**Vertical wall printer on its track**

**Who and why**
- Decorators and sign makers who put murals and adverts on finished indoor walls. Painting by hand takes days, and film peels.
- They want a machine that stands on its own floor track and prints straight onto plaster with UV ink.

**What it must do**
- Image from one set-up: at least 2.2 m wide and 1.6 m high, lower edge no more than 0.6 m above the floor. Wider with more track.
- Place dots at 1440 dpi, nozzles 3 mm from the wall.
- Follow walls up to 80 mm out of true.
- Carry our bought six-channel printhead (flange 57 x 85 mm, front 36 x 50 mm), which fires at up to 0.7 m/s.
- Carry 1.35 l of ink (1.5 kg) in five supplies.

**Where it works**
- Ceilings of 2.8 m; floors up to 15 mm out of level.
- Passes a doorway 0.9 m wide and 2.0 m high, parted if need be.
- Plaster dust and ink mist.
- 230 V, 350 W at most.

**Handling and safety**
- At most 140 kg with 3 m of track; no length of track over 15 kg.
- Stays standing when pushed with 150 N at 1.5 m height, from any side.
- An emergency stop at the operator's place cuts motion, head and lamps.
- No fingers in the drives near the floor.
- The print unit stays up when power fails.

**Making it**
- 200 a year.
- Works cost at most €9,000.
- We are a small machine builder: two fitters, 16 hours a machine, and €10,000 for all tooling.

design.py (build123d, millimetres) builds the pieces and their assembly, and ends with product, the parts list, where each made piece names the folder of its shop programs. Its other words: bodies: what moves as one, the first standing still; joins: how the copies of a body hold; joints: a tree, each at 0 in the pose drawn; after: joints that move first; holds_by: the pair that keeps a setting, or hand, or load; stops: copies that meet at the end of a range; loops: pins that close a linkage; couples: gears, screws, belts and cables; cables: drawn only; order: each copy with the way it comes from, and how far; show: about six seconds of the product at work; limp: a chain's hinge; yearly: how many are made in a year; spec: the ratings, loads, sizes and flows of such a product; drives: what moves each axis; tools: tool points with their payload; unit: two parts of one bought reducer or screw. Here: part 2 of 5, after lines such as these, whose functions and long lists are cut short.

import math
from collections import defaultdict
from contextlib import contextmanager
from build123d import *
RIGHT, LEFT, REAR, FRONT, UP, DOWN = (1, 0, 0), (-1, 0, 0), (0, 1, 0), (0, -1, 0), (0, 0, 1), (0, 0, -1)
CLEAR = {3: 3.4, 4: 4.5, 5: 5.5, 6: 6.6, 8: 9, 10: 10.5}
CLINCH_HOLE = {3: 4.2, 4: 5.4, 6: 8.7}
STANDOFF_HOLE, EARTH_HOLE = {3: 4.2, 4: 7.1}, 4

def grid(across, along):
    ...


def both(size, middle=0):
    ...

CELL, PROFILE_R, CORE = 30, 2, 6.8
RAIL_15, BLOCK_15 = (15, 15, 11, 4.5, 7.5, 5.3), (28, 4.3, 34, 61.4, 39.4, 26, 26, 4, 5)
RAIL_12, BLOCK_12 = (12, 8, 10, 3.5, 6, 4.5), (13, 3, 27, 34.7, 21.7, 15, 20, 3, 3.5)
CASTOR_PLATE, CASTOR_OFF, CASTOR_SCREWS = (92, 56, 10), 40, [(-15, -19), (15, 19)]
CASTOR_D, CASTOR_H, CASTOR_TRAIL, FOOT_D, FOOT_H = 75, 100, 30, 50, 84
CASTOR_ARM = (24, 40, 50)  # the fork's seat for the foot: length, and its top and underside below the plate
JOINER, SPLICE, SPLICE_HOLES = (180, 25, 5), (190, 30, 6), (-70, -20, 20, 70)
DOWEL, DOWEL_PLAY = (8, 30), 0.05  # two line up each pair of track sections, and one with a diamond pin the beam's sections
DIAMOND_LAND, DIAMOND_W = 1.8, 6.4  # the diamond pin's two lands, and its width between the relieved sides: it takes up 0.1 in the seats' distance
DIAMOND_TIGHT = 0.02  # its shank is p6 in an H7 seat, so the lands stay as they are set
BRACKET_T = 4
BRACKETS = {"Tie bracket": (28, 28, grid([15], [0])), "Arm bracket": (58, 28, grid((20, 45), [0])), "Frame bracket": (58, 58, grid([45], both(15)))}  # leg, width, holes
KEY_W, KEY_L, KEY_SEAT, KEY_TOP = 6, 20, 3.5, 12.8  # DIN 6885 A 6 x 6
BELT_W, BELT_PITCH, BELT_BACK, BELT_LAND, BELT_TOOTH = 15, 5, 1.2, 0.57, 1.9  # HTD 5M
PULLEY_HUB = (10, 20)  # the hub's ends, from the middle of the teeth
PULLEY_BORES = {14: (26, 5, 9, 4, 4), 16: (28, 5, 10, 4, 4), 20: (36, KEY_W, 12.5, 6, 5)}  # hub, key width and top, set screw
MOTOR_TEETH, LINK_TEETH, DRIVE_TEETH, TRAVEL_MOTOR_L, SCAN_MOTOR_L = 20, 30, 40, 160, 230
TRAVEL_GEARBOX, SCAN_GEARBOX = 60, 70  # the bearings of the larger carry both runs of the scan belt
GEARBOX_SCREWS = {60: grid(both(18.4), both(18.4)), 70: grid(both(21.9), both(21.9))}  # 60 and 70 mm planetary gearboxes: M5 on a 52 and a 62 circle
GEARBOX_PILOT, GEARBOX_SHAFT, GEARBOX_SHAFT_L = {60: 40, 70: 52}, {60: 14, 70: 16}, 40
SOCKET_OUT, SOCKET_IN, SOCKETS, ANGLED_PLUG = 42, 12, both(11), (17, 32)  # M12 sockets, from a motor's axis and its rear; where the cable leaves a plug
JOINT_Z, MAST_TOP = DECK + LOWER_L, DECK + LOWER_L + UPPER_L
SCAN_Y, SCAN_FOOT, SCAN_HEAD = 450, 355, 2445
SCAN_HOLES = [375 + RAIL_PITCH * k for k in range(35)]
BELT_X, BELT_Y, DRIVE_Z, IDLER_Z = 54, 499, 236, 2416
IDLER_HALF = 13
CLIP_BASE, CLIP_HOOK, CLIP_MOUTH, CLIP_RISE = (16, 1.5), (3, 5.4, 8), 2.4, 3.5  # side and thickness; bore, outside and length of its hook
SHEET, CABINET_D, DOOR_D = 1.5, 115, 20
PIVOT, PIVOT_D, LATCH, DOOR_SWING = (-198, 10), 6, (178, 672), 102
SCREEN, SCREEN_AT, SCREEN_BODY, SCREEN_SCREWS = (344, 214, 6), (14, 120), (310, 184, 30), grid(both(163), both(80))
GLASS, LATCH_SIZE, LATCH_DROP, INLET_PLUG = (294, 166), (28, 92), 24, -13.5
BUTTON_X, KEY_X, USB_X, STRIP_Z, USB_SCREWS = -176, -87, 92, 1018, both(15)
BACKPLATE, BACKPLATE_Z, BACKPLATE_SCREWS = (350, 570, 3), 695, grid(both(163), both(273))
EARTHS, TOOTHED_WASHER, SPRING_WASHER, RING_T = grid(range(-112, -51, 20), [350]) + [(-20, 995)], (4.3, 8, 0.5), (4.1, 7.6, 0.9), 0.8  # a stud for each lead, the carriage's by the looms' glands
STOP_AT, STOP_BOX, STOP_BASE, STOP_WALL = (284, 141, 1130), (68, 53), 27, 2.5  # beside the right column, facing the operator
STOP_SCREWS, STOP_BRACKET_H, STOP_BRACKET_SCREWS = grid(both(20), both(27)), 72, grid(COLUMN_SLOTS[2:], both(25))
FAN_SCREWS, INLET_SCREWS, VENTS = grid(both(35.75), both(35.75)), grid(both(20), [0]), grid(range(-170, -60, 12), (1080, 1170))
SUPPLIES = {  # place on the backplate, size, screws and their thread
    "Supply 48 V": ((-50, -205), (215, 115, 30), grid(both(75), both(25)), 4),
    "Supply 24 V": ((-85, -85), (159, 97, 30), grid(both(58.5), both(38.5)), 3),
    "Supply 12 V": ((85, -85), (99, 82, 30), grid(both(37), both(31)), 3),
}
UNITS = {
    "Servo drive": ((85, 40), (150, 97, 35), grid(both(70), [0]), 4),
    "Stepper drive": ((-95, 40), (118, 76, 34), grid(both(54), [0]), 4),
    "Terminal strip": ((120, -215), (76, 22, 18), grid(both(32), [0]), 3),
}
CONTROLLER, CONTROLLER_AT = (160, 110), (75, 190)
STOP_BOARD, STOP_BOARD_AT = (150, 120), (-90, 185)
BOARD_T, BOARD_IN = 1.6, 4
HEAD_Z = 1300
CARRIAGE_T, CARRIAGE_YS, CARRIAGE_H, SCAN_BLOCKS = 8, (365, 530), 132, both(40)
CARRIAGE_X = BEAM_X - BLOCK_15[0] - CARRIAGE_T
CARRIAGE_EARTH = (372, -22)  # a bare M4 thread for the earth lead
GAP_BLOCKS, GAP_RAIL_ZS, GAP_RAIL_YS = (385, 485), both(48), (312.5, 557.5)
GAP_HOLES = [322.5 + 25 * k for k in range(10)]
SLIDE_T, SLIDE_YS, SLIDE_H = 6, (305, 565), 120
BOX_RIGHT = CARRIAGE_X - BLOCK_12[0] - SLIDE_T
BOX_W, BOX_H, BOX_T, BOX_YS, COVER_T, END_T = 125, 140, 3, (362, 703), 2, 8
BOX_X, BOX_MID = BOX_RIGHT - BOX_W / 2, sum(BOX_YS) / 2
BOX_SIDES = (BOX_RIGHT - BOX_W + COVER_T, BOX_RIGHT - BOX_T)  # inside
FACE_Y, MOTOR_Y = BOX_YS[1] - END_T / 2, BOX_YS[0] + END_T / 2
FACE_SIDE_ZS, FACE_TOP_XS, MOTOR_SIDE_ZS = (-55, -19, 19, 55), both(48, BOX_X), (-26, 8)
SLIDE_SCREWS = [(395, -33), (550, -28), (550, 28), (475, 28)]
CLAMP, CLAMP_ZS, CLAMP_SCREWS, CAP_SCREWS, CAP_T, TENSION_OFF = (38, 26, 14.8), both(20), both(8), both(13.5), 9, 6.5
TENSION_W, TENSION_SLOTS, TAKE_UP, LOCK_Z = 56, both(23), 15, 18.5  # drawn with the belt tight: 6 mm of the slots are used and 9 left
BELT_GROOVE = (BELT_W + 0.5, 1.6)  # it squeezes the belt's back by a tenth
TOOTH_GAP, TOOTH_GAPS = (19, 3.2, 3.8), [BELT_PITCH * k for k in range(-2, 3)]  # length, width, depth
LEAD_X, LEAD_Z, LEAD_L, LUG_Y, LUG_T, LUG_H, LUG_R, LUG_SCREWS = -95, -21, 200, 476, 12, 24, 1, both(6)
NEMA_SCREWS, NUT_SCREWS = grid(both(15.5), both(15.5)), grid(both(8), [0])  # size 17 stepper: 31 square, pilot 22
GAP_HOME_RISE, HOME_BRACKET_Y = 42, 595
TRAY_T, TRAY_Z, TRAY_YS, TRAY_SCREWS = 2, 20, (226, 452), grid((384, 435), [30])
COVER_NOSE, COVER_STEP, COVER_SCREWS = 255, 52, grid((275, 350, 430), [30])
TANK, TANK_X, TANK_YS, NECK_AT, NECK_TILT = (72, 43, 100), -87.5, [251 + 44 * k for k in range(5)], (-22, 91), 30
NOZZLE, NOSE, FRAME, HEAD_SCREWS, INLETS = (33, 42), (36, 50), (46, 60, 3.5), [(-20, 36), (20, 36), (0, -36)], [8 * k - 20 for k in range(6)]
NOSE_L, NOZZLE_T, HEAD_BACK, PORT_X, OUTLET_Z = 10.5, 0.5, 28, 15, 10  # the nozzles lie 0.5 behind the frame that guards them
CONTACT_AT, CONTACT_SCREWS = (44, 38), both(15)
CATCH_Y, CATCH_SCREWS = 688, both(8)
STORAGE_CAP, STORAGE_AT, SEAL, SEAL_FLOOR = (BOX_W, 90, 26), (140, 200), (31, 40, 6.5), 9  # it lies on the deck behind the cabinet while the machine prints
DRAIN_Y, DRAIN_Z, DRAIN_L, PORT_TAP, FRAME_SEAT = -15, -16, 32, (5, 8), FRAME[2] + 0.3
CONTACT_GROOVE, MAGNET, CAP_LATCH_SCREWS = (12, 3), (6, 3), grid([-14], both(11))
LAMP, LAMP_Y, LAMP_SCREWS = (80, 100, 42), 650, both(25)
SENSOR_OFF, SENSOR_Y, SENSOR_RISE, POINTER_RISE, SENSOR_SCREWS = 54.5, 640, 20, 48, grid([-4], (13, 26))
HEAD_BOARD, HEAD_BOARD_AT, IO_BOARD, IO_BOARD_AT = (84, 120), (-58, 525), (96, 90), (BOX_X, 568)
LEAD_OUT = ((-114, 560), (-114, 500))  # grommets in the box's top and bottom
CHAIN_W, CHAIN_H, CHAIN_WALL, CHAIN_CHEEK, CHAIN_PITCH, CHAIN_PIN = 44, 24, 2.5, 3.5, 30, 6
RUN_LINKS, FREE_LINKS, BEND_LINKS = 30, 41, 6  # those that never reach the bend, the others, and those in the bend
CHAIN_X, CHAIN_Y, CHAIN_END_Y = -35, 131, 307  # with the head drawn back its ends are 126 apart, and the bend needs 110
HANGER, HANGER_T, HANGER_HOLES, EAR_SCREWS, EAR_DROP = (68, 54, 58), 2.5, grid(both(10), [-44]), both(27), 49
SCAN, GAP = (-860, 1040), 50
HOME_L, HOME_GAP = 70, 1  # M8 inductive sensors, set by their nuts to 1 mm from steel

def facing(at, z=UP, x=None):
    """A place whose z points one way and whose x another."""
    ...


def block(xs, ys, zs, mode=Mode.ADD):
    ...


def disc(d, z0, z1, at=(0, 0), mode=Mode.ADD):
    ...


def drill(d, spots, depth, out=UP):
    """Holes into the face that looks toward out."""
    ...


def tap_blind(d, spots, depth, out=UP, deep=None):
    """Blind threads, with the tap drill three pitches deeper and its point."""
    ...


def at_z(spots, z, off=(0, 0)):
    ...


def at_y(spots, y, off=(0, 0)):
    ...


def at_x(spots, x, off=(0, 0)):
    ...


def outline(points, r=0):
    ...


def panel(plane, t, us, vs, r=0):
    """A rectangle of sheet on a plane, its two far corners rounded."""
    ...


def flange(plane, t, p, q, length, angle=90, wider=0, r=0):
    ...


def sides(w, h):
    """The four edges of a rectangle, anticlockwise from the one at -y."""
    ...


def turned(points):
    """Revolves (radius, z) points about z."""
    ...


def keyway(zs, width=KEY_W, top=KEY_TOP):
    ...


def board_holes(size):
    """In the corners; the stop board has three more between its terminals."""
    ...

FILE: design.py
def make_backplate():
    w, h, t = BACKPLATE
    with BuildPart() as plate:
        with BuildSketch():
            RectangleRounded(w, h, 5)
        extrude(amount=-t)
        drill(CLEAR[4], at_z(BACKPLATE_SCREWS, 0), t)
        for at, _, holes, d in SUPPLIES.values():
            drill(CLEAR[d], at_z(holes, 0, at), t)
        for at, _, holes, d in UNITS.values():
            drill(d if d <= t else CLINCH_HOLE[d], at_z(holes, 0, at), t)
        drill(STANDOFF_HOLE[3], at_z(board_holes(CONTROLLER), 0, CONTROLLER_AT) + at_z(board_holes(STOP_BOARD), 0, STOP_BOARD_AT), t)
    return plate.part


def bare_board(size):
    with BuildPart() as board:
        Box(*size, BOARD_T, align=(Align.CENTER, Align.CENTER, Align.MIN))
        drill(3.2, at_z(board_holes(size), BOARD_T), BOARD_T)
    return board.part


def stop_board_plug(k):
    """Four terminals along the lower edge, four along the upper, and four at the right."""
    w, h = STOP_BOARD
    along = (-3, -1, 1, 3)[k % 4]
    return (17 * along, (h / 2 - 6) * (1 if k > 3 else -1)) if k < 8 else (w / 2 - 6, 13 * along)


def make_stop_board():
    return bare_board(STOP_BOARD)


def make_carriage_board():
    return bare_board(IO_BOARD)


# ---------------------------------------------------------------- carriage and print unit

def block_holes(kind):
    return grid(both(kind[5] / 2), both(kind[6] / 2))


SCAN_BLOCK_SCREWS = [(SCAN_Y + v, z + u) for z in SCAN_BLOCKS for u, v in block_holes(BLOCK_15)]
GAP_BLOCK_SCREWS = [(y + u, z + v) for y, z in grid(GAP_BLOCKS, GAP_RAIL_ZS) for u, v in block_holes(BLOCK_12)]
HOME_BRACKET_SCREWS = [(HOME_BRACKET_Y + v, LEAD_Z + u) for u, v in SENSOR_SCREWS]
CARRIAGE_MID, SLIDE_MID = sum(CARRIAGE_YS) / 2, sum(SLIDE_YS) / 2


def make_carriage_plate():
    """x runs toward the wall, y up; z = 0 lies on the scan blocks."""
    t, off = CARRIAGE_T, (-CARRIAGE_MID, 0)
    with BuildPart() as plate:
        with BuildSketch():
            RectangleRounded(CARRIAGE_YS[1] - CARRIAGE_YS[0], CARRIAGE_H, 3)
        extrude(amount=-t)
        drill(4, at_z(grid(TENSION_SLOTS, [LOCK_Z]), 0, (BELT_Y + off[0], 0)) + at_z([CARRIAGE_EARTH], 0, off), t)
        drill(CLEAR[4], at_z(SCAN_BLOCK_SCREWS, 0, off) + at_z(grid([BELT_Y], CLAMP_SCREWS), 0, (off[0], CLAMP_ZS[0])) + at_z(grid([LUG_Y], LUG_SCREWS), 0, (off[0], LEAD_Z)), t)
        drill(CLEAR[3], at_z(GAP_BLOCK_SCREWS, 0, off), t)
        drill(6, at_z(GAP_BLOCK_SCREWS, 0, off), 3)
    return plate.part


def make_belt_clamp():
    """The belt's back lies on z = 0 and runs along y."""
    w, h, t = CLAMP
    with BuildPart() as clamp:
        with BuildSketch():
            RectangleRounded(w, h, 2)
        extrude(amount=-t)
        drill(4, at_z(grid(CAP_SCREWS, [0]) + grid([0], CLAMP_SCREWS), 0), t)
        drill(CLEAR[4], [(TENSION_OFF, h / 2, -t / 2)], h, REAR)
    return clamp.part


def make_tension_clamp():
    """The upper clamp. The tensioning screw draws it toward the lower one, and two screws in its slots lock it from the open side."""
    _, h, t = CLAMP
    with BuildPart() as clamp:
        with BuildSketch():
            RectangleRounded(TENSION_W, h, 2)
            with Locations(*grid(TENSION_SLOTS, [0])):
                SlotCenterToCenter(TAKE_UP, CLEAR[4], rotation=90, mode=Mode.SUBTRACT)
        extrude(amount=-t)
        drill(4, at_z(grid(CAP_SCREWS, [0]), 0), t)
        drill(CLEAR[4], [(TENSION_OFF, h / 2, -t / 2)], h, REAR)
    return clamp.part


def make_clamp_cap():
    """Its groove takes the belt, and five gaps in the groove's floor take its teeth."""
    w, h, _ = CLAMP
    with BuildPart() as cap:
        with BuildSketch():
            RectangleRounded(w, h, 2)
        extrude(amount=-CAP_T)
        block(both(BELT_GROOVE[0] / 2), both(h / 2), (0, -BELT_GROOVE[1]), Mode.SUBTRACT)
        with BuildSketch():
            with Locations(*grid([0], TOOTH_GAPS)):
                SlotOverall(*TOOTH_GAP[:2])
        extrude(amount=-TOOTH_GAP[2], mode=Mode.SUBTRACT)
        drill(CLEAR[4], at_z(grid(CAP_SCREWS, [0]), 0), CAP_T)
    return cap.part


def make_nut_lug():
    """The lead screw runs along z. The end that sits on the carriage plate is milled square, as it sets the nut in line with the screw."""
    reach = CARRIAGE_X - LEAD_X
    with BuildPart() as lug:
        with BuildSketch():
            with Locations((reach / 2 - 7, 0)):
                RectangleRounded(reach + 14, LUG_H, LUG_R)
        extrude(amount=-LUG_T)
        drill(10.5, [(0, 0, 0)], LUG_T)
        drill(CLEAR[3], at_z(NUT_SCREWS, 0), LUG_T)
        tap_blind(4, at_x(grid(LUG_SCREWS, [-LUG_T / 2]), reach), 9, RIGHT)
    return lug.part


def make_slide_plate():
    """x runs toward the wall, y up; z = 0 lies on the head box."""
    t, off = SLIDE_T, (-SLIDE_MID, 0)
    with BuildPart() as plate:
        with BuildSketch():
            RectangleRounded(SLIDE_YS[1] - SLIDE_YS[0], SLIDE_H, 3)
            with Locations((LUG_Y - SLIDE_MID, LEAD_Z)):  # its ends stop the gap slide
                RectangleRounded(2 * GAP + LUG_T, LUG_H + 5, 2, mode=Mode.SUBTRACT)
        extrude(amount=t)
        drill(3, at_z(grid(GAP_HOLES, GAP_RAIL_ZS), t, off), t)
        drill(4, at_z(SLIDE_SCREWS, t, off), t)
        drill(CLEAR[3], at_z(grid([MOTOR_Y], MOTOR_SIDE_ZS) + TRAY_SCREWS, t, off), t)
    return plate.part


def make_head_box():
    """z = 0 is the outside of the right wall, x runs toward the wall."""
    t, (y0, y1), half = BOX_T, both((BOX_YS[1] - BOX_YS[0]) / 2), BOX_H / 2 - 2 * BOX_T
    wall, leg, off = Plane.XY.offset(-t), BOX_W - COVER_T - 2 * t, (-BOX_MID, 0)
    lid = lambda spots, s: [(y - BOX_MID, s * BOX_H / 2, x - BOX_RIGHT) for x, y in spots]
    with BuildPart() as box:
        panel(wall, t, (y0, y1), both(half))
        flange(wall, t, (y0, -half), (y1, -half), leg, -90)
        flange(wall, t, (y1, half), (TRAY_YS[1] + 2 - BOX_MID, half), leg, -90)
        block((y0, TRAY_YS[1] + 2 - BOX_MID), (COVER_STEP, half), (-t, 0), Mode.SUBTRACT)
        with BuildSketch():
            with Locations((LUG_Y - BOX_MID, LEAD_Z)):
                RectangleRounded(2 * GAP + LUG_T + 4, LUG_H + 5, 2)
        extrude(amount=-t, mode=Mode.SUBTRACT)
        drill(CLEAR[3], at_z(grid([FACE_Y], FACE_SIDE_ZS) + grid([MOTOR_Y], MOTOR_SIDE_ZS) + TRAY_SCREWS, 0, off), t)
        drill(CLEAR[4], at_z(SLIDE_SCREWS, 0, off), t)
        drill(3, at_z(grid([CATCH_Y], CATCH_SCREWS) + HOME_BRACKET_SCREWS, 0, off), t)
        for s, size, at, way_out in ((1, HEAD_BOARD, HEAD_BOARD_AT, LEAD_OUT[0]), (-1, IO_BOARD, IO_BOARD_AT, LEAD_OUT[1])):
            out = (0, s, 0)
            drill(CLEAR[3], lid(grid(FACE_TOP_XS, [FACE_Y] if s > 0 else [FACE_Y, MOTOR_Y]), s), t, out)
            drill(CLEAR[4], lid([(BOX_X, LAMP_Y + y) for y in LAMP_SCREWS], s), t, out)
            drill(3, lid([(BOX_X + s * (SENSOR_OFF + x), SENSOR_Y + y) for x, y in SENSOR_SCREWS], s), t, out)
            drill(STANDOFF_HOLE[3], lid([(at[0] + x, at[1] + y) for x, y in board_holes(size)], s), t, out)
            drill(16, lid([way_out], s), t, out)
    return box.part


def make_head_cover():
    (y0, y1), h, off = BOX_YS, BOX_H / 2, (-BOX_MID, 0)
    rim = [(y0, -h), (y1, -h), (y1, h), (TRAY_YS[1] + 2, h), (TRAY_YS[1] + 2, COVER_STEP), (COVER_NOSE + 20, COVER_STEP), (COVER_NOSE, COVER_STEP - 15), (COVER_NOSE, 2), (y0, 2)]
    with BuildPart() as cover:
        extrude(outline([(y - BOX_MID, z) for y, z in rim], 1.5), COVER_T, dir=UP)
        drill(CLEAR[3], at_z(grid([FACE_Y], FACE_SIDE_ZS) + grid([MOTOR_Y], MOTOR_SIDE_ZS) + COVER_SCREWS, COVER_T, off), COVER_T)
        drill(CLINCH_HOLE[3], at_z(grid([CATCH_Y], CATCH_SCREWS), COVER_T, off), COVER_T)
    return cover.part


def make_face_plate():
    """z = 0 faces the wall; x = 0 is the box's middle, y points down."""
    xs, h = [x - BOX_X for x in BOX_SIDES], BOX_H / 2 - BOX_T
    contact = (CONTACT_AT[0], -CONTACT_AT[1])
    with BuildPart() as plate:
        with BuildSketch() as rim:
            Polygon((xs[0], -h), (xs[1], -h), (xs[1], h), (xs[0], h), align=None)
            fillet(rim.vertices().group_by(Axis.X)[-1], BOX_T + 0.5)
        extrude(amount=-END_T)
        with BuildSketch():
            RectangleRounded(*FRAME[:2], 2)
        extrude(amount=FRAME[2])
        with BuildSketch():
            RectangleRounded(NOSE[0] + 0.4, NOSE[1] + 0.4, 3)
            with Locations(contact):
                SlotOverall(22, 6, rotation=90)
        extrude(amount=END_T, both=True, mode=Mode.SUBTRACT)
        drill(3, at_z(grid([0], CONTACT_SCREWS), 0, contact), END_T)
        tap_blind(3, [(x, -z, -END_T) for x, z in HEAD_SCREWS], 4.8, DOWN)
        for x, out in zip(xs, (LEFT, RIGHT)):
            tap_blind(3, at_x(grid(FACE_SIDE_ZS, [-END_T / 2]), x), 7, out)
        for s in (1, -1):
            tap_blind(3, at_y(grid(FACE_TOP_XS, [-END_T / 2]), s * h, (-BOX_X, 0)), 6, (0, s, 0))
    return plate.part


def make_motor_plate():
    """The box's front wall. z = 0 faces the mast; x = 0 is the box's middle, y points up."""
    xs, h, motor = [x - BOX_X for x in BOX_SIDES], BOX_H / 2 - BOX_T, (LEAD_X - BOX_X, LEAD_Z)
    with BuildPart() as plate:
        with BuildSketch() as rim:
            Polygon((xs[0], -h), (xs[1], -h), (xs[1], TRAY_Z), (xs[0], TRAY_Z), align=None)
            fillet(rim.vertices().group_by(Axis.X)[-1].sort_by(Axis.Y)[0], BOX_T + 0.5)
            with Locations((CHAIN_X - BOX_X - 3, TRAY_Z)):  # way in for the looms
                RectangleRounded(38, 52, 6, mode=Mode.SUBTRACT)
        extrude(amount=-END_T)
        drill(22.2, at_z([motor], 0), END_T)
        drill(CLEAR[3], at_z(NEMA_SCREWS, 0, motor), END_T)
        for x, out in zip(xs, (LEFT, RIGHT)):
            tap_blind(3, at_x(grid(MOTOR_SIDE_ZS, [-END_T / 2]), x), 7 if out == LEFT else 6, out)
        tap_blind(3, at_y(grid(FACE_TOP_XS, [-END_T / 2]), -h, (-BOX_X, 0)), 6, FRONT)
    return plate.part


def make_tank_tray():
    """z = 0 is its underside, the origin in the middle."""
    t, mid = TRAY_T, (sum(BOX_SIDES) / 2, sum(TRAY_YS) / 2)
    w, d, off = BOX_SIDES[1] - BOX_SIDES[0], TRAY_YS[1] - TRAY_YS[0], (-mid[0], -mid[1])
    with BuildPart() as tray:
        front, right, _, left = sides(w - 4 * t, d - 4 * t)
        panel(Plane.XY, t, both(w / 2 - 2 * t), both(d / 2 - 2 * t))
        for edge in (left, right):
            flange(Plane.XY, t, *edge, COVER_STEP - TRAY_Z - 2 * t, wider=t - 0.3, r=2)
        flange(Plane.XY, t, *front, COVER_STEP - TRAY_Z - 2 * t, r=2)
        drill(CLEAR[4], at_z(grid([TANK_X], TANK_YS), t, off), t)
        drill(CLINCH_HOLE[6], at_z(HANGER_HOLES, t, (CHAIN_X + off[0], CHAIN_END_Y - CHAIN_H / 2 + off[1])), t)
        drill(CLINCH_HOLE[3], at_x(TRAY_SCREWS, w / 2, (off[1], -TRAY_Z)), t, RIGHT)
        drill(CLINCH_HOLE[3], at_x(COVER_SCREWS, -w / 2, (off[1], -TRAY_Z)), t, LEFT)
    return tray.part


def sensor_angle(holes):
    """The foot lies on z = 0 and points to the wall; the upright's back is y = 0."""
    t, rise = COVER_T, holes[-1][1] + holes[-1][0] / 2 + 5
    with BuildPart() as bracket:
        panel(Plane.XY, t, both(13), (2 * t, 32), 3)
        flange(Plane.XY, t, (-13, 2 * t), (13, 2 * t), rise - 2 * t, r=6)
        drill(CLEAR[3], at_z(SENSOR_SCREWS, t), t)
        for d, z in holes:
            drill(d + 0.3, [(0, 0, z)], t, FRONT)
    return bracket.part


def make_upper_sensor_bracket():
    return sensor_angle([(18, SENSOR_RISE), (12, POINTER_RISE)])


def make_lower_sensor_bracket():
    return sensor_angle([(18, SENSOR_RISE)])


def make_home_bracket():
    return sensor_angle([(8, GAP_HOME_RISE)])


def make_storage_cap():
    """z = 0 meets the face plate, and y points up. It sits on the frame round the nozzles; a syringe on its port draws ink through them."""
    w, h, t = STORAGE_CAP
    with BuildPart() as cap:
        slab(w, h, 4, -t, 0)
        slab(FRAME[0] + 0.5, FRAME[1] + 0.5, 2.5, -FRAME_SEAT, 0, mode=Mode.SUBTRACT)
        slab(*SEAL[:2], 3, -SEAL_FLOOR, 0, mode=Mode.SUBTRACT)
        block(both(CONTACT_GROOVE[0] / 2, CONTACT_AT[0]), both(h / 2), (-CONTACT_GROOVE[1], 0), Mode.SUBTRACT)
        drill(MAGNET[0] + 0.1, at_z([CONTACT_AT], -CONTACT_GROOVE[1]), MAGNET[1])
        drill(3, [(0, DRAIN_Y, -SEAL_FLOOR)], -DRAIN_Z - SEAL_FLOOR)
        tap_blind(PORT_TAP[0], [(0, -h / 2, DRAIN_Z)], PORT_TAP[1], FRONT, DRAIN_L)
        for out in (LEFT, RIGHT):
            tap_blind(3, [(out[0] * w / 2, y, z) for z, y in CAP_LATCH_SCREWS], 8, out)
    return cap.part


# ---------------------------------------------------------------- bought: fasteners

PLUG_GRIP = 0.02
CAP_HEAD = {3: (5.5, 3, 2.5), 4: (7, 4, 3), 5: (8.5, 5, 4), 6: (10, 6, 5), 8: (13, 8, 6)}  # ISO 4762: diameter, height, key
BUTTON_HEAD = {3: (5.7, 1.65, 2), 4: (7.6, 2.2, 2.5), 5: (9.5, 2.75, 3), 6: (10.5, 3.3, 4), 8: (14, 4.4, 5)}  # ISO 7380
CLINCH_BODY = {3: (6.3, 1.5), 4: (7.9, 2), 6: (11, 4)}  # diameter, height
NUTS = {3: (5.5, 2.4), 4: (7, 3.2), 10: (16, 8.4), 8: (13, 4), 12: (18, 6), 16: (18, 3), 18: (24, 4), 19: (22, 4), 22: (27, 6), 25: (32, 6)}  # across flats, height


def hexagon(flats, z0, z1, mode=Mode.ADD):
    with BuildSketch() as shape:
        RegularPolygon(flats / 2, 6, major_radius=False, rotation=30)
    extrude(Plane.XY.offset(z0) * shape.sketch, z1 - z0, mode=mode)


def slab(w, h, r, z0, z1, at=(0, 0), mode=Mode.ADD):
    with BuildSketch() as shape:
        with Locations(at):
            RectangleRounded(w, h, r)
    extrude(Plane.XY.offset(z0) * shape.sketch, z1 - z0, mode=mode)


def make_cap_screw(d, length):
    head, high, key = CAP_HEAD[d]
    with BuildPart() as screw:
        turned([(0, -length), (0.38 * d, -length), (d / 2, 0.12 * d - length), (d / 2, 0), (head / 2, 0), (head / 2, 0.9 * high), (0.45 * head, high), (0, high)])
        hexagon(key, 0.45 * high, high, Mode.SUBTRACT)
    return screw.part


def make_button_screw(d, length):
    head, high, key = BUTTON_HEAD[d]
    with BuildPart() as screw:
        with BuildSketch(Plane.XZ):
            with BuildLine():
                Polyline((0.65 * key, high), (0, high), (0, -length), (0.38 * d, -length), (d / 2, 0.12 * d - length), (d / 2, 0), (head / 2, 0), (head / 2, 0.15 * high))
                RadiusArc((head / 2, 0.15 * high), (0.65 * key, high), -0.6 * head)
            make_face()
        revolve(axis=Axis.Z)
        hexagon(key, 0.35 * high, high, Mode.SUBTRACT)
    return screw.part


def make_set_screw(d, length):
    with BuildPart() as screw:
        turned([(0, -length), (0.4 * d, -length), (d / 2, 0.1 * d - length), (d / 2, 0), (0, 0)])
        hexagon(d / 2, -0.39 * length, 0, Mode.SUBTRACT)
    return screw.part


def make_nut(d):
    flats, high = NUTS[d]
    with BuildPart() as nut:
        edge = 0.08 * flats
        turned([(d / 2, 0), (flats / 2, 0), (0.6 * flats, edge), (0.6 * flats, high - edge), (flats / 2, high), (d / 2, high)] if high > 3 * edge else [(d / 2, 0), (flats, 0), (flats, high), (d / 2, high)])
        hexagon(flats, 0, high, Mode.INTERSECT)
    return nut.part


def make_lock_nut():  # ISO 10511 M4
    with BuildPart() as nut:
        add(make_nut(4))
        turned([(2, 3.2), (3.3, 3.2), (3.3, 4.5), (2.8, 5), (2, 5)])
    return nut.part


def make_ring(bore, outside, high):
    """A washer, a standoff or one ring of a bearing."""
    with BuildPart() as ring:
        disc(outside, 0, high)
        disc(bore, 0, high, mode=Mode.SUBTRACT)
    return ring.part


def make_clinch_nut(d):
    shank, (body, high) = CLINCH_HOLE[d], CLINCH_BODY[d]
    with BuildPart() as nut:
        turned([(d / 2, -0.9), (shank / 2, -0.9), (shank / 2, 0), (body / 2, 0), (body / 2, high), (d / 2, high)])
    return nut.part


def make_earth_stud():
    with BuildPart() as stud:
        turned([(0, 0), (2, 0), (2, 11.5), (1.5, 12), (0, 12)])
    return stud.part


def make_ring_terminal():
    with BuildPart() as terminal:
        disc(8, 0, RING_T)
        block((0, 9), both(1.7), (0, RING_T))
        with Locations(facing((13, 0, 2.2), RIGHT)):
            Cylinder(2.2, 10)
        disc(4.3, 0, RING_T, mode=Mode.SUBTRACT)
    return terminal.part


def make_toothed_washer():  # DIN 6798 A, pressed flat
    with BuildPart() as washer:
        add(make_ring(*TOOTHED_WASHER))
        with PolarLocations(TOOTHED_WASHER[1] / 2, 11):
            Box(2, 0.4, 2, mode=Mode.SUBTRACT)
    return washer.part


def make_spring_washer():  # DIN 127 B, pressed flat
    with BuildPart() as washer:
        add(make_ring(*SPRING_WASHER))
        block((0, SPRING_WASHER[1]), both(0.2), (0, SPRING_WASHER[2]), Mode.SUBTRACT)
    return washer.part


def make_pivot_pin():
    with BuildPart() as pin:
        turned([(0, -0.5), (4, -0.5), (4, 0), (PIVOT_D / 2 + 0.04, 0), (PIVOT_D / 2 + 0.04, SHEET), (PIVOT_D / 2, SHEET), (PIVOT_D / 2, 7), (PIVOT_D / 2 - 1, 8), (0, 8)])
    return pin.part


def make_key():
    with BuildPart() as key:
        with BuildSketch():
            SlotOverall(KEY_L, KEY_W)
        extrude(amount=KEY_W)
    return key.part


def slot_nut_section():
    half = [(3.9, 0), (8, 0), (8, -2.4), (5.5, -4.2)]
    return Plane.YZ * outline([(-u, v) for u, v in half] + half[::-1])


def make_hammer_nut():
    """z = 0 lies under the slot's lips, and the slot runs along x."""
    with BuildPart() as nut:
        extrude(slot_nut_section(), 3.9, both=True)
        extrude(outline([(-3.9, -8), (1.7, -8), (3.9, -5.8), (3.9, 8), (-1.7, 8), (-3.9, 5.8)]), 5, both=True, mode=Mode.INTERSECT)
        disc(7.8, 0, 1.6)
        disc(6, -4.2, 1.6, mode=Mode.SUBTRACT)
    return nut.part


def make_slot_bar():
    with BuildPart() as bar:
        extrude(slot_nut_section(), JOINER[0] / 2, both=True)
        block(both(JOINER[0] / 2), both(3.9), (0, 1.6))
        drill(6, at_z(grid(SPLICE_HOLES, [0]), 1.6), 6)
    return bar.part

def make_corner_bracket(name):
    """Die cast, with a rib at each side; its legs lie along x and z."""
    leg, wide, holes = BRACKETS[name]
    t = BRACKET_T
    with BuildPart() as bracket:
        extrude(Plane.XZ * outline([(0, 0), (leg, 0), (leg, t), (t, leg), (0, leg)]), wide / 2, both=True)
        block((t, leg), both(wide / 2 - 2.5), (t, leg), Mode.SUBTRACT)
        drill(CLEAR[6], at_z(holes, t), t)
        drill(CLEAR[6], [(t, y, z) for z, y in holes], t, RIGHT)
    return bracket.part


def make_grommet(hole, bore, panel_t):
    r, lip = hole / 2, hole / 16
    with BuildPart() as grommet:
        turned([(bore / 2, -panel_t - lip), (r + lip / 2, -panel_t - lip), (r + lip, -panel_t), (r, -panel_t), (r, 0), (r + lip, 0), (r + lip / 2, lip), (bore / 2, lip)])
    return grommet.part


def make_edge_strip():
    """z = 0 lies on the sheet's edge."""
    with BuildPart() as strip:
        block(both(60), both(TRAY_T / 2 + 1), (-6, 2))
        block(both(60), both(TRAY_T / 2), (-6, 0), Mode.SUBTRACT)
    return strip.part


def make_cable_saddle():
    with BuildPart() as saddle:
        slab(20, 20, 2, 0, 2)
        block(both(4), both(10), (2, 30))
        block(both(4), both(8), (2, 28), Mode.SUBTRACT)
    return saddle.part


def make_cable_clip():
    """The cable runs along x."""
    (side, t), (_, outside, length) = CLIP_BASE, CLIP_HOOK
    with BuildPart() as clip:
        slab(side, side, 2, 0, t)
        with Locations(facing((-length / 2, 0, CLIP_RISE), RIGHT)):
            add(make_ring(*CLIP_HOOK))
        block(both(length / 2), both(CLIP_MOUTH / 2), (CLIP_RISE, CLIP_RISE + outside / 2), Mode.SUBTRACT)
    return clip.part


def make_dowel():
    with BuildPart() as dowel:
        disc(DOWEL[0], 0, DOWEL[1])
        chamfer(dowel.edges().filter_by(GeomType.CIRCLE), 0.8)
    return dowel.part


def make_diamond_pin():
    """A round press-fit shank, and a head that bears on two lands only, at +x and -x."""
    d, length = DOWEL
    land = math.sqrt(d**2 - DIAMOND_LAND**2) / 2
    half = [(d / 2 + 1, 0), (land, DIAMOND_LAND / 2), (0, DIAMOND_W / 2), (-land, DIAMOND_LAND / 2)]
    with BuildPart() as pin:
        disc(d + DIAMOND_TIGHT, 0, length / 2)
        disc(d, length / 2, length)
        chamfer(pin.edges().filter_by(lambda e: e.geom_type == GeomType.CIRCLE and abs(e.center().Z - length / 2) > 1), 0.8)
        with BuildSketch(Plane.XY.offset(length / 2)):
            Circle(d)
            Polygon(*half, *[(-x, -y) for x, y in half], align=None, mode=Mode.SUBTRACT)
        extrude(amount=length / 2, mode=Mode.SUBTRACT)
    return pin.part


def make_buffer(d, high, thread, stud):
    with BuildPart() as buffer:
        disc(d, 0, high)
        fillet(buffer.edges().group_by(Axis.Z)[-1], 2)
        disc(thread, -stud, 0)
    return buffer.part


# ---------------------------------------------------------------- bought: track and guides

def make_end_cap():
    with BuildPart() as cap:
        slab(2 * CELL, CELL, PROFILE_R, 0, 3)
        chamfer(cap.edges().group_by(Axis.Z)[-1], 1)
        for x in both(CELL / 2):
            disc(CORE + 0.08, -8, 0, (x, 0))
    return cap.part


def make_foot():
    r = FOOT_D / 2
    with BuildPart() as foot:
        turned([(0, 0), (r - 2, 0), (r - 2, 3), (r, 3), (r, 8), (r - 2, 10), (r - 6, 10.5), (r - 7, 14), (10, 15.5), (7, 18), (5, 18), (5, FOOT_H), (0, FOOT_H)])
        hexagon(14, 18, 24)
    return foot.part


def make_castor_fork():
    """z = 0 is its seat; the wheel trails toward +x. The foot sits in an arm on the other side, and swivels with it."""
    axle, (seat, top, under) = CASTOR_D / 2 - CASTOR_H, CASTOR_ARM
    nose = -CASTOR_OFF - seat / 2
    cheek = [(-20, -14), (nose, 4 - top), (nose, -under), (-12, -under), (CASTOR_TRAIL - 8, axle - 9), (CASTOR_TRAIL + 11, axle - 9), (CASTOR_TRAIL + 11, -40), (26, -14)]
    with BuildPart() as fork:
        extrude(Plane.XZ * outline(cheek, 4), 18, both=True)
        block(both(60), both(15.5), (-17, -CASTOR_H), Mode.SUBTRACT)
        block((nose + 3, nose + seat - 3), both(16), (-top, -under))
        drill(10, [(-CASTOR_OFF, 0, -top)], under - top)
        turned([(0, -15), (20, -15), (22, -12), (22, -6), (17, -2), (17, 0), (5, 0), (5, CASTOR_PLATE[2]), (0, CASTOR_PLATE[2])])
        with Locations(facing((CASTOR_TRAIL, 0, axle), REAR)):
            Cylinder(4, 40)
            with Locations((0, 0, -20), (0, 0, 20)):
                Cylinder(6.5, 4)
    return fork.part


def make_castor_wheel():
    r = CASTOR_D / 2
    half = [(4.05, 15), (9, 15), (9, 7), (r - 11, 7), (r - 10, 12.5), (r - 3, 12.5), (r, 8)]
    with BuildPart() as wheel:
        turned([(u, -v) for u, v in half] + half[::-1])
    return wheel.part


def rail_section(kind, play=0):
    w, h, waist = kind[0] / 2 + play, kind[1], kind[2] / 2 + play
    half = [(w, 0), (w, 0.45 * h), (waist, 0.58 * h), (waist, 0.68 * h), (w, 0.8 * h), (w, h + play)]
    return Plane.YZ * outline(half + [(-u, v) for u, v in half[::-1]])


def make_rail(kind, length, holes):
    """It runs along x, its foot on z = 0."""
    with BuildPart() as rail:
        extrude(rail_section(kind), length, dir=RIGHT)
        drill(kind[3], at_z(grid(holes, [0]), kind[1]), kind[1])
        drill(kind[4], at_z(grid(holes, [0]), kind[1]), kind[5])
    return rail.part


def make_scan_rail(z0, z1):
    return make_rail(RAIL_15, z1 - z0, [z - z0 for z in SCAN_HOLES if z0 < z < z1])


def make_guide_block(kind, rail):
    high, gap, wide, length, steel, _, _, d, deep = kind
    with BuildPart() as guide:
        block(both(steel / 2), both(wide / 2), (gap, high))
        block(both(length / 2), both(wide / 2 - 0.5), (gap + 0.3, high - 0.5))  # return caps and wipers
        extrude(rail_section(rail, 0.1), length, both=True, mode=Mode.SUBTRACT)
        drill(d, at_z(block_holes(kind), high), deep)
    return guide.part


# ---------------------------------------------------------------- bought: drives

def tip_radius(teeth):
    return teeth * BELT_PITCH / (2 * math.pi) - BELT_LAND


def toothed_rim(teeth):
    r, face = tip_radius(teeth), BELT_W / 2 + 1
    disc(2 * r, -face, face)
    with PolarLocations(r - 0.6, teeth):
        Cylinder(1.5, 2 * face, mode=Mode.SUBTRACT)
    for s in (1, -1):
        disc(round(2 * r + 5), s * face, s * PULLEY_HUB[0])


def make_pulley(teeth, bore):
    hub, key, top, d, _ = PULLEY_BORES[bore]
    with BuildPart() as pulley:
        toothed_rim(teeth)
        disc(hub, *PULLEY_HUB)
        disc(bore + 0.02, -PULLEY_HUB[0], PULLEY_HUB[1], mode=Mode.SUBTRACT)
        keyway((-PULLEY_HUB[0], PULLEY_HUB[1]), key, top + 0.3)
        drill(d, [(hub / 2, 0, sum(PULLEY_HUB) / 2)], (hub - bore) / 2, RIGHT)
    return pulley.part


def make_idler_rim():
    with BuildPart() as rim:
        toothed_rim(MOTOR_TEETH)
        disc(14.1, *both(PULLEY_HUB[0]), mode=Mode.SUBTRACT)
    return rim.part


def make_idler_sleeve():
    end, inner = IDLER_HALF, PULLEY_HUB[0] + 0.1
    with BuildPart() as sleeve:
        turned([(4.1, -end), (9, -end), (9, -inner), (7, -inner), (7, inner), (9, inner), (9, end), (4.1, end)])
    return sleeve.part


def make_belt(teeth, centres):
    """Round two pulleys at x = 0 and x = centres; its teeth are left out where it lies on them."""
    r0, r1 = (tip_radius(n) for n in teeth)
    lean = math.asin((r0 - r1) / centres)
    run, normal = centres * math.cos(lean), Vector(math.sin(lean), math.cos(lean))

    def loop(off):
        a, b = normal * (r0 + off), Vector(centres, 0) + normal * (r1 + off)
        with BuildSketch() as shape:
            with BuildLine():
                ThreePointArc(a, (-r0 - off, 0), (a.X, -a.Y))
                Line((a.X, -a.Y), (b.X, -b.Y))
                ThreePointArc((b.X, -b.Y), (centres + r1 + off, 0), b)
                Line(b, a)
            make_face()
        return shape.sketch

    along, start = Vector(normal.Y, -normal.X), normal * r0
    tooth = [(-1.5, 0), (-0.8, BELT_TOOTH), (0.8, BELT_TOOTH), (1.5, 0)]
    side = [start + along * (s + u) - normal * v for s in range(14, int(run) - 12, BELT_PITCH) for u, v in tooth]
    side = [start, *side, start + along * run]
    runs = [Wire.make_polygon([(p.X, s * p.Y) for p in side], close=False) for s in (1, -1)]
    ends = [Edge.make_three_point_arc(p, (x, 0), (p.X, -p.Y)) for p, x in ((side[0], -r0), (side[-1], centres + r1))]
    band = Face(loop(BELT_LAND + BELT_BACK).face().outer_wire(), [Wire([*runs[0].edges(), *runs[1].edges(), *ends])])
    return Solid.extrude(Plane.XY.offset(-BELT_W / 2) * band, (0, 0, BELT_W))


def make_gear_motor(size, length):
    """Planetary gearbox, motor, and encoder cover with two sockets; the shaft leaves z = 0."""
    with BuildPart() as case:
        if size == TRAVEL_GEARBOX:
            slab(size, size, 8, -14, 0)
        disc(size, -62, 0)
        slab(60, 60, 5, -length + 24, -62)
        disc(54, -length, -length + 24)
        disc(GEARBOX_PILOT[size], 0, 3)
        for y in SOCKETS:
            with Locations(facing((10 - SOCKET_OUT, y, SOCKET_IN - length), LEFT)):
                Cylinder(6, 20)
        disc(GEARBOX_SHAFT[size] + 0.1, -4, 3, mode=Mode.SUBTRACT)
        disc(22, -12.1, -3.9, mode=Mode.SUBTRACT)
        drill(5, at_z(GEARBOX_SCREWS[size], 0), 10)
    return case.part


def make_angled_plug():
    """M12. z = 0 is the socket's end, and the cable leaves along x."""
    rise, reach = ANGLED_PLUG
    with BuildPart() as plug:
        disc(15, -8, rise + 7.5)
        with Locations(facing((reach / 2, 0, rise), RIGHT)):
            Cylinder(6.5, reach)
        drill(12 - 2 * PLUG_GRIP, [(0, 0, -8)], 8, DOWN)
    return plug.part


def make_gear_shaft(size):
    d, length = GEARBOX_SHAFT[size], GEARBOX_SHAFT_L
    _, key, top, _, _ = PULLEY_BORES[d]
    with BuildPart() as shaft:
        turned([(0, -12), (10.9, -12), (10.9, -4), (d / 2, -4), (d / 2, length - 0.5), (d / 2 - 0.5, length), (0, length)])
        with BuildSketch(Plane((0, 0, length - 17), x_dir=UP, z_dir=RIGHT)):
            SlotOverall(28, key)
        extrude(amount=top)
    return shaft.part


def make_gap_motor():
    with BuildPart() as case:
        block(both(21.15), both(21.15), (-40, 0))
        chamfer(case.edges().filter_by(Axis.Z), 3.5)
        disc(22, 0, 2)
        disc(8.1, -4, 2, mode=Mode.SUBTRACT)
        disc(14, -12.1, -3.9, mode=Mode.SUBTRACT)
        drill(3, at_z(NEMA_SCREWS, 0), 4.5)
    return case.part


def make_lead_screw():
    with BuildPart() as screw:
        turned([(0, -12), (6.9, -12), (6.9, -4), (4, -4), (4, LEAD_L - 1), (3, LEAD_L), (0, LEAD_L)])
    return screw.part


def make_lead_nut():
    with BuildPart() as nut:
        turned([(4, -3.5), (11, -3.5), (11, 0), (5.1, 0), (5.1, 11.5), (4, 11.5)])
        drill(3, at_z(NUT_SCREWS, 0), 3.5)
    return nut.part


def make_chain_link(play=0.1, pin=True, eye=True):
    """Its pins lie on the x axis and its eyes a pitch below. It turns toward +y, and its two covers are the stops."""
    h, pitch, outside, inside = CHAIN_H / 2, CHAIN_PITCH, CHAIN_W / 2, CHAIN_W / 2 - CHAIN_CHEEK
    lap, waist = outside - CHAIN_CHEEK / 2, both(2, -pitch / 2)
    with BuildPart() as link:
        block(both(outside), both(h), (waist[0] if eye else -pitch, waist[1] if pin else 0))
        block(both(inside), both(h - CHAIN_WALL), (0, -pitch), Mode.SUBTRACT)
        for s, short in ((-1, 0.3), (1, 3.6)):
            block(both(inside - 0.2), (s * h, s * (h - CHAIN_WALL)), (-short, short - pitch))
        for s in (1, -1):
            for z, xs in [(0, (inside, lap - play))] * pin + [(-pitch, (lap + play, outside))] * eye:
                block([s * x for x in xs], both(h), (z, -pitch / 2))
                with Locations(facing((s * sum(xs) / 2, 0, z), RIGHT)):
                    Cylinder(h, xs[1] - xs[0])
            if pin:
                with Locations(facing((s * (lap + 0.5), 0, 0), RIGHT)):
                    Cylinder(CHAIN_PIN / 2, CHAIN_CHEEK / 2)
            if eye:
                drill(CHAIN_PIN + 2 * play, [(s * outside, 0, -pitch)], CHAIN_CHEEK / 2, (s, 0, 0))
    return link.part


def chain_ears():
    """On the -y side of a connector whose middle is z = 0."""
    for s in (1, -1):
        block((s * (CHAIN_W / 2 + 0.3), s * HANGER[0] / 2), (-CHAIN_H / 2, 6 - CHAIN_H / 2), both(8))
        block((s * (CHAIN_W / 2 - 1), s * HANGER[0] / 2), (-CHAIN_H / 2, 6 - CHAIN_H / 2), both(2))
    drill(5, at_y(grid(EAR_SCREWS, [0]), -CHAIN_H / 2), 6, FRONT)


def make_chain_end():
    with BuildPart() as end:
        with Locations(Location((0, 0, -CHAIN_PITCH / 2), (180, 0, 0))):
            add(make_chain_link(eye=False))
        chain_ears()
    return end.part


def make_chain_run():
    with BuildPart() as run:
        with Locations((0, 0, CHAIN_PITCH / 2)):
            add(make_chain_link(pin=False))
        chain_ears()
        with Locations(*[(0, 0, -CHAIN_PITCH * (k + 0.5)) for k in range(RUN_LINKS)]):
            add(make_chain_link())
        for s in (1, -1):
            block((s * (CHAIN_W / 2 - 1), s * (CHAIN_W / 2 - CHAIN_CHEEK + 1)), both(CHAIN_PIN), (0, -CHAIN_PITCH * RUN_LINKS))
    return run.part


def chain_pins(angles):
    """Where the free links' pins lie, the last in the chain's end."""
    pins = [Vector(CHAIN_X, CHAIN_Y, MAST_TOP - CELL - EAR_DROP - CHAIN_PITCH * (RUN_LINKS + 0.5))]
    for a in map(math.radians, angles):
        pins.append(pins[-1] + Vector(0, math.sin(a), -math.cos(a)) * CHAIN_PITCH)
    return pins


def chain_angles(scan=0, gap=0):
    """How the free links hang, in degrees from straight down: two legs that lean alike, and the bend between them."""
    end, lean, first = Vector(CHAIN_X, CHAIN_END_Y + gap, HEAD_Z + scan + TRAY_Z - EAR_DROP - CHAIN_PITCH / 2), 0, FREE_LINKS / 2
    past = lambda u: (max(u + 1, 0) ** 2 - max(u, 0) ** 2) / 2  # how far a link lies beyond a point of the chain
    for _ in range(20):
        angles = [lean + (180 - 2 * lean) * (past(k - first) - past(k - first - BEND_LINKS)) / BEND_LINKS for k in range(FREE_LINKS)]
        miss = (end - chain_pins(angles)[-1]) / CHAIN_PITCH
        lean, first = lean + math.degrees(miss.Y / FREE_LINKS), first - miss.Z / 2
    return angles


def chain_turns(scan=0, gap=0):
    angles = chain_angles(scan, gap)
    return [b - a for a, b in zip([0] + angles, angles)]


# ---------------------------------------------------------------- bought: cabinet

def make_supply(name):
    _, (length, wide, high), holes, d = SUPPLIES[name]
    with BuildPart() as supply:
        block(both(length / 2), both(wide / 2), (0, high))
        block((length / 2 - 17, length / 2), both(wide / 2), (high - 13, high), Mode.SUBTRACT)
        for k in range(7):
            disc(6.6, high - 13, high - 10.5, (length / 2 - 8.5, 9.5 * (k - 3)))
        with Locations((-8.5, 0, high)):
            with GridLocations(12, 0, int(length / 12) - 3, 1):
                Box(4, wide - 20, 2, mode=Mode.SUBTRACT)
        drill(d, at_z(holes, 0), 4, DOWN)
    return supply.part


def make_motor_drive(name):
    _, (length, wide, high), holes, d = UNITS[name]
    with BuildPart() as drive:
        block(both(length / 2), both(wide / 2), (0, 3))
        block(both(length / 2 - 11), (12 - wide / 2, wide / 2), (3, high))
        for x in both(length / 5):  # plug-in terminals
            block(both(length / 6, x), (-wide / 2, 12 - wide / 2), (8, 24))
        drill(CLEAR[d], at_z(holes, 3), 3)
    return drive.part


def make_terminal_strip():
    _, (length, wide, high), holes, d = UNITS["Terminal strip"]
    with BuildPart() as strip:
        block(both(length / 2), both(wide / 2), (0, 3))
        block(both(length / 2 - 11), both(wide / 2), (3, high))
        drill(5.5, at_z(grid([9 * k - 22.5 for k in range(6)], both(5.5)), high), 6)
        drill(CLEAR[d], at_z(holes, 3), 3)
    return strip.part


def make_module(size):
    """A bought board with its heat sink and two rows of sockets."""
    w, h = size
    with BuildPart() as module:
        add(bare_board(size))
        for y in both(h / 2 - 6):
            block(both(w / 2 - 10), both(4, y), (BOARD_T, 11))
        block(both(w / 5), both(h / 5), (BOARD_T, 14))
        with Locations((0, 0, 14)):
            with GridLocations(5, 0, int(w / 14), 1):
                Box(3, h, 2 * 2.5, mode=Mode.SUBTRACT)
    return module.part


def make_panel_computer():
    with BuildPart() as computer:
        slab(*SCREEN[:2], 9, 0, SCREEN[2])
        chamfer(computer.edges().group_by(Axis.Z)[-1], 1)
        slab(*SCREEN_BODY[:2], 3, -SCREEN_BODY[2], 0)
        block(both(GLASS[0] / 2 + 1), both(GLASS[1] / 2 + 1), (SCREEN[2] - 1, SCREEN[2]), Mode.SUBTRACT)
        drill(3, at_z(SCREEN_SCREWS, 0), 4.5, DOWN)
        key = (12 - SCREEN[0] / 2, 12 - SCREEN[1] / 2)  # its standby key
        drill(8, at_z([key], SCREEN[2]), 1)
        disc(6.5, SCREEN[2] - 1, SCREEN[2], key)
    return computer.part


def make_touchscreen():
    with BuildPart() as glass:
        block(both(GLASS[0] / 2), both(GLASS[1] / 2), (SCREEN[2] - 1, SCREEN[2]))
    return glass.part


def make_button_body():
    with BuildPart() as body:
        turned([(0, -26), (7, -26), (7, -15), (8, -15), (8, 0), (9, 0), (9, 1.2), (8.2, 2), (6.1, 2), (6.1, -1), (6.8, -1), (6.8, -2), (0, -2)])
        with Locations((-4, 0, -29), (0, 0, -29), (4, 0, -29)):
            Box(0.5, 2.8, 7)
    return body.part


def make_button_cap():
    with BuildPart() as cap:
        turned([(0, -2), (6.7, -2), (6.7, -1), (6, -1), (6, 2.3), (0, 2.3)])
        fillet(cap.edges().group_by(Axis.Z)[-1], 0.5)
    return cap.part


def make_key_switch():
    with BuildPart() as switch:
        turned([(0, -26), (7, -26), (7, -15), (8, -15), (8, 0), (11, 0), (11, 3), (9, 6), (6, 6), (6, 9), (0, 9)])
        block(both(0.8), both(4), (4, 9), Mode.SUBTRACT)
    return switch.part


def make_usb_socket():
    with BuildPart() as socket:
        with BuildSketch():
            SlotOverall(40, 20)
        extrude(amount=2)
        disc(16, -22, 0)
        block(both(6), both(2.25 - PLUG_GRIP), (-10, 2), Mode.SUBTRACT)  # USB type A
        drill(CLEAR[3], at_z(grid(USB_SCREWS, [0]), 2), 2)
    return socket.part


def make_dongle():
    with BuildPart() as dongle:
        block(both(6), both(2.25), (-10, 2))  # USB type A
        slab(18, 9, 3, 2, 40)
    return dongle.part


def make_inlet():
    with BuildPart() as inlet:
        with BuildSketch():
            RectangleRounded(31, 51.5, 2)
            SlotOverall(50, 12)
        extrude(amount=3)
        slab(27, 47, 2, -24, 0)
        block(both(9), both(6, 14), (3, 6))  # rocker
        block(both(11.5), both(3.5), (3, 3.5))  # fuse drawer
        extrude(Pos(0, INLET_PLUG, 3) * coupler_face(8.3 - PLUG_GRIP), -16.5, mode=Mode.SUBTRACT)
        drill(CLEAR[3], at_z(INLET_SCREWS, 3), 3)
    return inlet.part


def coupler_face(half=8.3):  # IEC 60320 C13 and C14
    return outline([(-12.3, -half), (12.3, -half), (12.3, 3.3), (7.3, half), (-7.3, half), (-12.3, 3.3)])


def make_mains_coupler():
    with BuildPart() as coupler:
        extrude(coupler_face(), -16.5)
        slab(27, 18, 3, 0, 30)
        turned([(0, 30), (7, 30), (5, 50), (0, 50)])
    return coupler.part


def make_mains_plug():
    with BuildPart() as plug:
        turned([(0, 0), (18.5, 0), (18.5, 19), (13, 24), (11, 42), (6, 46), (5, 62), (0, 62)])
        for x in both(9.5):
            disc(4.8, -19, 0, (x, 0))
    return plug.part


def make_fan_frame():
    with BuildPart() as frame:
        slab(80, 80, 4, 0, 25)
        disc(77, 0, 25, mode=Mode.SUBTRACT)
        disc(32, 0, 4)
        with PolarLocations(27, 4):
            Box(25, 3, 3, align=(Align.CENTER, Align.CENTER, Align.MIN))
        drill(CLEAR[4], at_z(FAN_SCREWS, 25), 25)
    return frame.part


def make_fan_rotor():
    with BuildPart() as rotor:
        disc(32, 4, 23)
        with PolarLocations(25.5, 7):
            with Locations((0, 0, 14)):
                Box(21, 19, 1.2, rotation=(45, 0, 0))
    return rotor.part


def make_stop_body():
    with BuildPart() as body:
        turned([(0, -13), (11, -13), (11, 0), (14.75, 0), (14.75, 11), (0, 11)])
    return body.part


def make_stop_head():
    with BuildPart() as head:
        disc(40, 20, 39)
        fillet(head.edges().group_by(Axis.Z)[-1], 9.5)
        disc(18, 11, 20)
    return head.part


def make_stop_contacts():
    with BuildPart() as contacts:
        slab(29.5, 29.5, 2, -19, -13)
        for x in both(5):
            block(both(4.85, x), both(19), (-47, -19))
    return contacts.part


def make_stop_box():
    """Its base, with the hole for the gland toward -y."""
    a, t = STOP_BOX[0], STOP_WALL
    with BuildPart() as box:
        slab(a, a, 5, 0, STOP_BASE)
        slab(a - 2 * t, a - 2 * t, 3.75, t, STOP_BASE, mode=Mode.SUBTRACT)
        drill(CLEAR[4], at_z(STOP_SCREWS, t), t)
        drill(12.4, [(0, -a / 2, STOP_BASE / 2)], t, FRONT)
    return box.part


def make_stop_lid():
    (a, high), t = STOP_BOX, STOP_WALL
    with BuildPart() as lid:
        slab(a, a, 5, STOP_BASE, high)
        fillet(lid.edges().group_by(Axis.Z)[-1], 2)
        slab(a - 2 * t, a - 2 * t, 3.75, STOP_BASE, high - t, mode=Mode.SUBTRACT)
        drill(22.4, [(0, 0, high)], t)
        for at in at_z(grid(both(a / 2 - 7), both(a / 2 - 7)), high):  # its captive screws
            drill(6, [at], 1)
            with Locations(at):
                Box(0.8, 4.5, 3.4, mode=Mode.SUBTRACT)
    return lid.part


def make_gland(d, flats, high, bore):
    r = 0.48 * flats
    with BuildPart() as gland:
        turned([(0, -10), (d / 2, -10), (d / 2, 0), (r, 0), (r, high - 8), (0.9 * r, high - 3), (bore / 2 + 1.2, high), (0, high)])
        hexagon(flats, 0, high / 4)
        hexagon(flats, high / 4 + 1, high - 9)
        disc(bore, -10, high, mode=Mode.SUBTRACT)
    return gland.part


def make_latch_body():
    with BuildPart() as body:
        slab(*LATCH_SIZE, 13, 0, 6, (0, -LATCH_DROP))
        chamfer(body.edges().group_by(Axis.Z)[-1], 2)
        disc(19, -DOOR_D - SHEET, 0)
        disc(10.2, -DOOR_D - SHEET, 6, mode=Mode.SUBTRACT)
    return body.part


def make_latch_handle():
    back = -DOOR_D - SHEET - 0.1
    with BuildPart() as handle:
        slab(18, LATCH_SIZE[1] - 14, 8, 6.1, 11, (0, -LATCH_DROP))
        disc(10, back, 6.1)
        block(both(3), both(3), (back - 3, back))
        drill(4, [(0, 0, back - 3)], 9, DOWN)
    return handle.part


def make_latch_cam():
    with BuildPart() as cam:
        slab(36, 18, 6, 0, 3, (8, 0))
        block(both(3), both(3), (0, 3), Mode.SUBTRACT)
    return cam.part


# ---------------------------------------------------------------- bought: print unit

def make_home_sensor():
    with BuildPart() as sensor:
        disc(8, -HOME_L, 0)
    return sensor.part


def make_printhead():
    """z = 0 is the front of its flange; y points down."""
    with BuildPart() as head:
        slab(57, 85, 5, -4, 0)
        slab(*NOSE, 3, 0, NOSE_L)
        slab(50, 56, 3, -HEAD_BACK, -4)
        for x in INLETS:
            disc(3, -HEAD_BACK - 8, -HEAD_BACK, (x, 0))
        for z in (-12, -20):  # flat cable sockets
            block(both(17), (-31, -28), both(2, z))
        drill(CLEAR[3], [(x, -z, 0) for x, z in HEAD_SCREWS], 4)
    return head.part


def make_nozzle_plate():
    with BuildPart() as plate:
        slab(*NOZZLE, 1, NOSE_L, NOSE_L + NOZZLE_T)
        for y in both(NOZZLE[1] / 2 + 1):  # the clips at its ends
            slab(NOZZLE[0], 3.5, 1, NOSE_L, NOSE_L + NOZZLE_T + 0.2, (0, y))
    return plate.part


def make_damper():
    with BuildPart() as damper:
        block(both(3.5), (-22, 10), (-38, 0))
        fillet(damper.edges().filter_by(Axis.X), 4)
        disc(3, -46, -38, (0, -14))
        drill(3, [(0, 0, 0)], 8)
    return damper.part


NECK = facing((NECK_AT[0], 0, NECK_AT[1]), (-math.sin(math.radians(NECK_TILT)), 0, math.cos(math.radians(NECK_TILT))), REAR)


def make_tank():
    """It has a filler neck on its sloping shoulder, a port on top, an outlet at the foot and a nut in its floor."""
    (w, d, h), slope = TANK, math.tan(math.radians(NECK_TILT))

    def body(t):
        shoulder = lambda x: NECK_AT[1] - 1.2 * t + (x - NECK_AT[0]) * slope
        crest = NECK_AT[0] + (h - t - shoulder(NECK_AT[0])) / slope
        return Plane.XZ * outline([(t - w / 2, t), (w / 2 - t, t), (w / 2 - t, h - t), (crest, h - t), (t - w / 2, shoulder(t - w / 2))], 3 - t)

    with BuildPart() as tank:
        extrude(body(0), d / 2, both=True)
        extrude(body(1), d / 2 - 1, both=True, mode=Mode.SUBTRACT)
        with Locations(NECK):
            with Locations((0, 0, 5.5)):
                Cylinder(14, 13)
                Cylinder(12, 16, mode=Mode.SUBTRACT)
        disc(16, h - 6, h, (PORT_X, 0))
        drill(10, [(PORT_X, 0, h)], 6)
        disc(9, 0, 9)
        drill(4, [(0, 0, 0)], 7, DOWN)
        with Locations(facing((w / 2 + 2, 0, OUTLET_Z), RIGHT)):
            Cylinder(1.5, 6)
            Cylinder(1, 7, mode=Mode.SUBTRACT)
    return tank.part


def make_tank_cap():
    with BuildPart() as cap:
        disc(38, 2, 14)
        chamfer(cap.edges().group_by(Axis.Z)[-1], 1.5)
        disc(28, 2, 12, mode=Mode.SUBTRACT)
    return cap.part


def make_vent_filter():
    with BuildPart() as vent:
        turned([(1.5, -6), (5, -6), (5, 0), (7, 0), (7, 4), (2.5, 5), (2.5, 9), (1.5, 9)])
    return vent.part


def make_stirrer():
    """Its gland vents the white tank."""
    with BuildPart() as stirrer:
        turned([(0, -70), (1.5, -70), (1.5, -6), (5, -6), (5, 0), (12.5, 0), (12.5, 43), (4, 43), (4, 45), (0, 45)])
        block(both(4), both(0.5), (-88, -68))
        disc(1.5, -6, 3, (3, 0), Mode.SUBTRACT)
        drill(1.5, [(12.5, 0, 2)], 10, RIGHT)
    return stirrer.part


def screw_heads(spots, out, high):
    """Of M3 socket screws that belong to a bought unit."""
    with Locations(*[facing(p, out) for p in spots]):
        Cylinder(2.6, high, align=(Align.CENTER, Align.CENTER, Align.MIN))
    with BuildSketch(*[facing(Vector(p) + Vector(out) * high, out) for p in spots]) as sockets:
        RegularPolygon(1, 6, major_radius=False)
    extrude(sockets.sketch, -1.2, mode=Mode.SUBTRACT)


def make_lamp():
    """z = 0 lies on the head box, the lenses look toward +y."""
    w, d, h = LAMP
    corners = grid(both(w / 2 - 6), (6, h - 6))
    with BuildPart() as lamp:
        block(both(w / 2), both(d / 2), (0, h))
        chamfer(lamp.edges().filter_by(Axis.Y), 1.5)
        with BuildSketch(Plane.XZ.offset(-d / 2)):
            with Locations((0, h / 2)):
                SlotOverall(66, 11)
            with Locations(*corners):
                Circle(3)
        extrude(amount=3, mode=Mode.SUBTRACT)
        screw_heads(at_y(corners, d / 2 - 3), REAR, 1.5)
        for s in (1, -1):  # its fan draws air in at the sides and blows it out at the back, away from the wall sensors
            with Locations(*[(s * w / 2, d / 2 - 30, h / 2 + 5 * k) for k in range(-2, 3)]):
                Box(8, 16, 3, mode=Mode.SUBTRACT)
            block(both(0.4, s * w / 2), both(d / 2), both(0.2, h / 2), Mode.SUBTRACT)  # the seam between its shells
            screws = at_x(grid([d / 2 - 15], both(10, h / 2)), s * w / 2)
            drill(6, screws, 0.6, (s, 0, 0))
            screw_heads([Vector(p) - (0.6 * s, 0, 0) for p in screws], (s, 0, 0), 0.6)
        with Locations(*[(7 * k, -d / 2, h / 2) for k in range(-4, 4)]):
            Box(4, 8, h - 14, mode=Mode.SUBTRACT)
        drill(4, at_z(grid([0], LAMP_SCREWS), 0), 6, DOWN)
    return lamp.part


def make_lamp_lenses():
    with BuildPart() as lenses:
        with BuildSketch():
            SlotOverall(64, 9)
        extrude(amount=0.5)
        with GridLocations(8.5, 0, 7, 1):
            Cone(4, 2.5, 3, align=(Align.CENTER, Align.CENTER, Align.MIN))
    return lenses.part


def make_wall_sensor():
    with BuildPart() as sensor:
        turned([(0, -62), (5, -62), (5, -52), (9, -50), (9, 26), (7, 26), (7, 25), (0, 25)])
    return sensor.part


def make_pointer():
    with BuildPart() as pointer:
        turned([(0, -30), (6, -30), (6, 2), (9, 2), (9, 40), (0, 40)])
    return pointer.part


def make_pointer_lens():
    with BuildPart() as lens:
        disc(12, 40, 48)
        chamfer(lens.edges().group_by(Axis.Z)[-1], 1.5)
    return lens.part


def make_cap_contact():
    with BuildPart() as contact:
        slab(8, 37, 3.5, 0, 1)
        slab(5.6, 20, 2.7, -14, 2)
        for y in both(7.2):
            disc(4, 2, 2.4, (0, y))
        drill(1, at_z(grid([0], (-2.5, 0, 2.5)), 2), 0.5)
        drill(CLEAR[3], at_z(grid([0], CONTACT_SCREWS), 1), 1)
    return contact.part


def make_cap_catch():
    """The storage cap's toggle latch hooks behind it."""
    with BuildPart() as catch:
        slab(10, 24, 4, 0, 1)
        extrude(Plane.XZ * outline([(5, 0), (8, 0), (8, 6), (-1, 6), (-1, 4.8), (6.8, 4.8), (6.8, 1), (5, 1)]), 4, both=True)
        drill(CLEAR[3], at_z(grid([0], CATCH_SCREWS), 1), 1)
    return catch.part
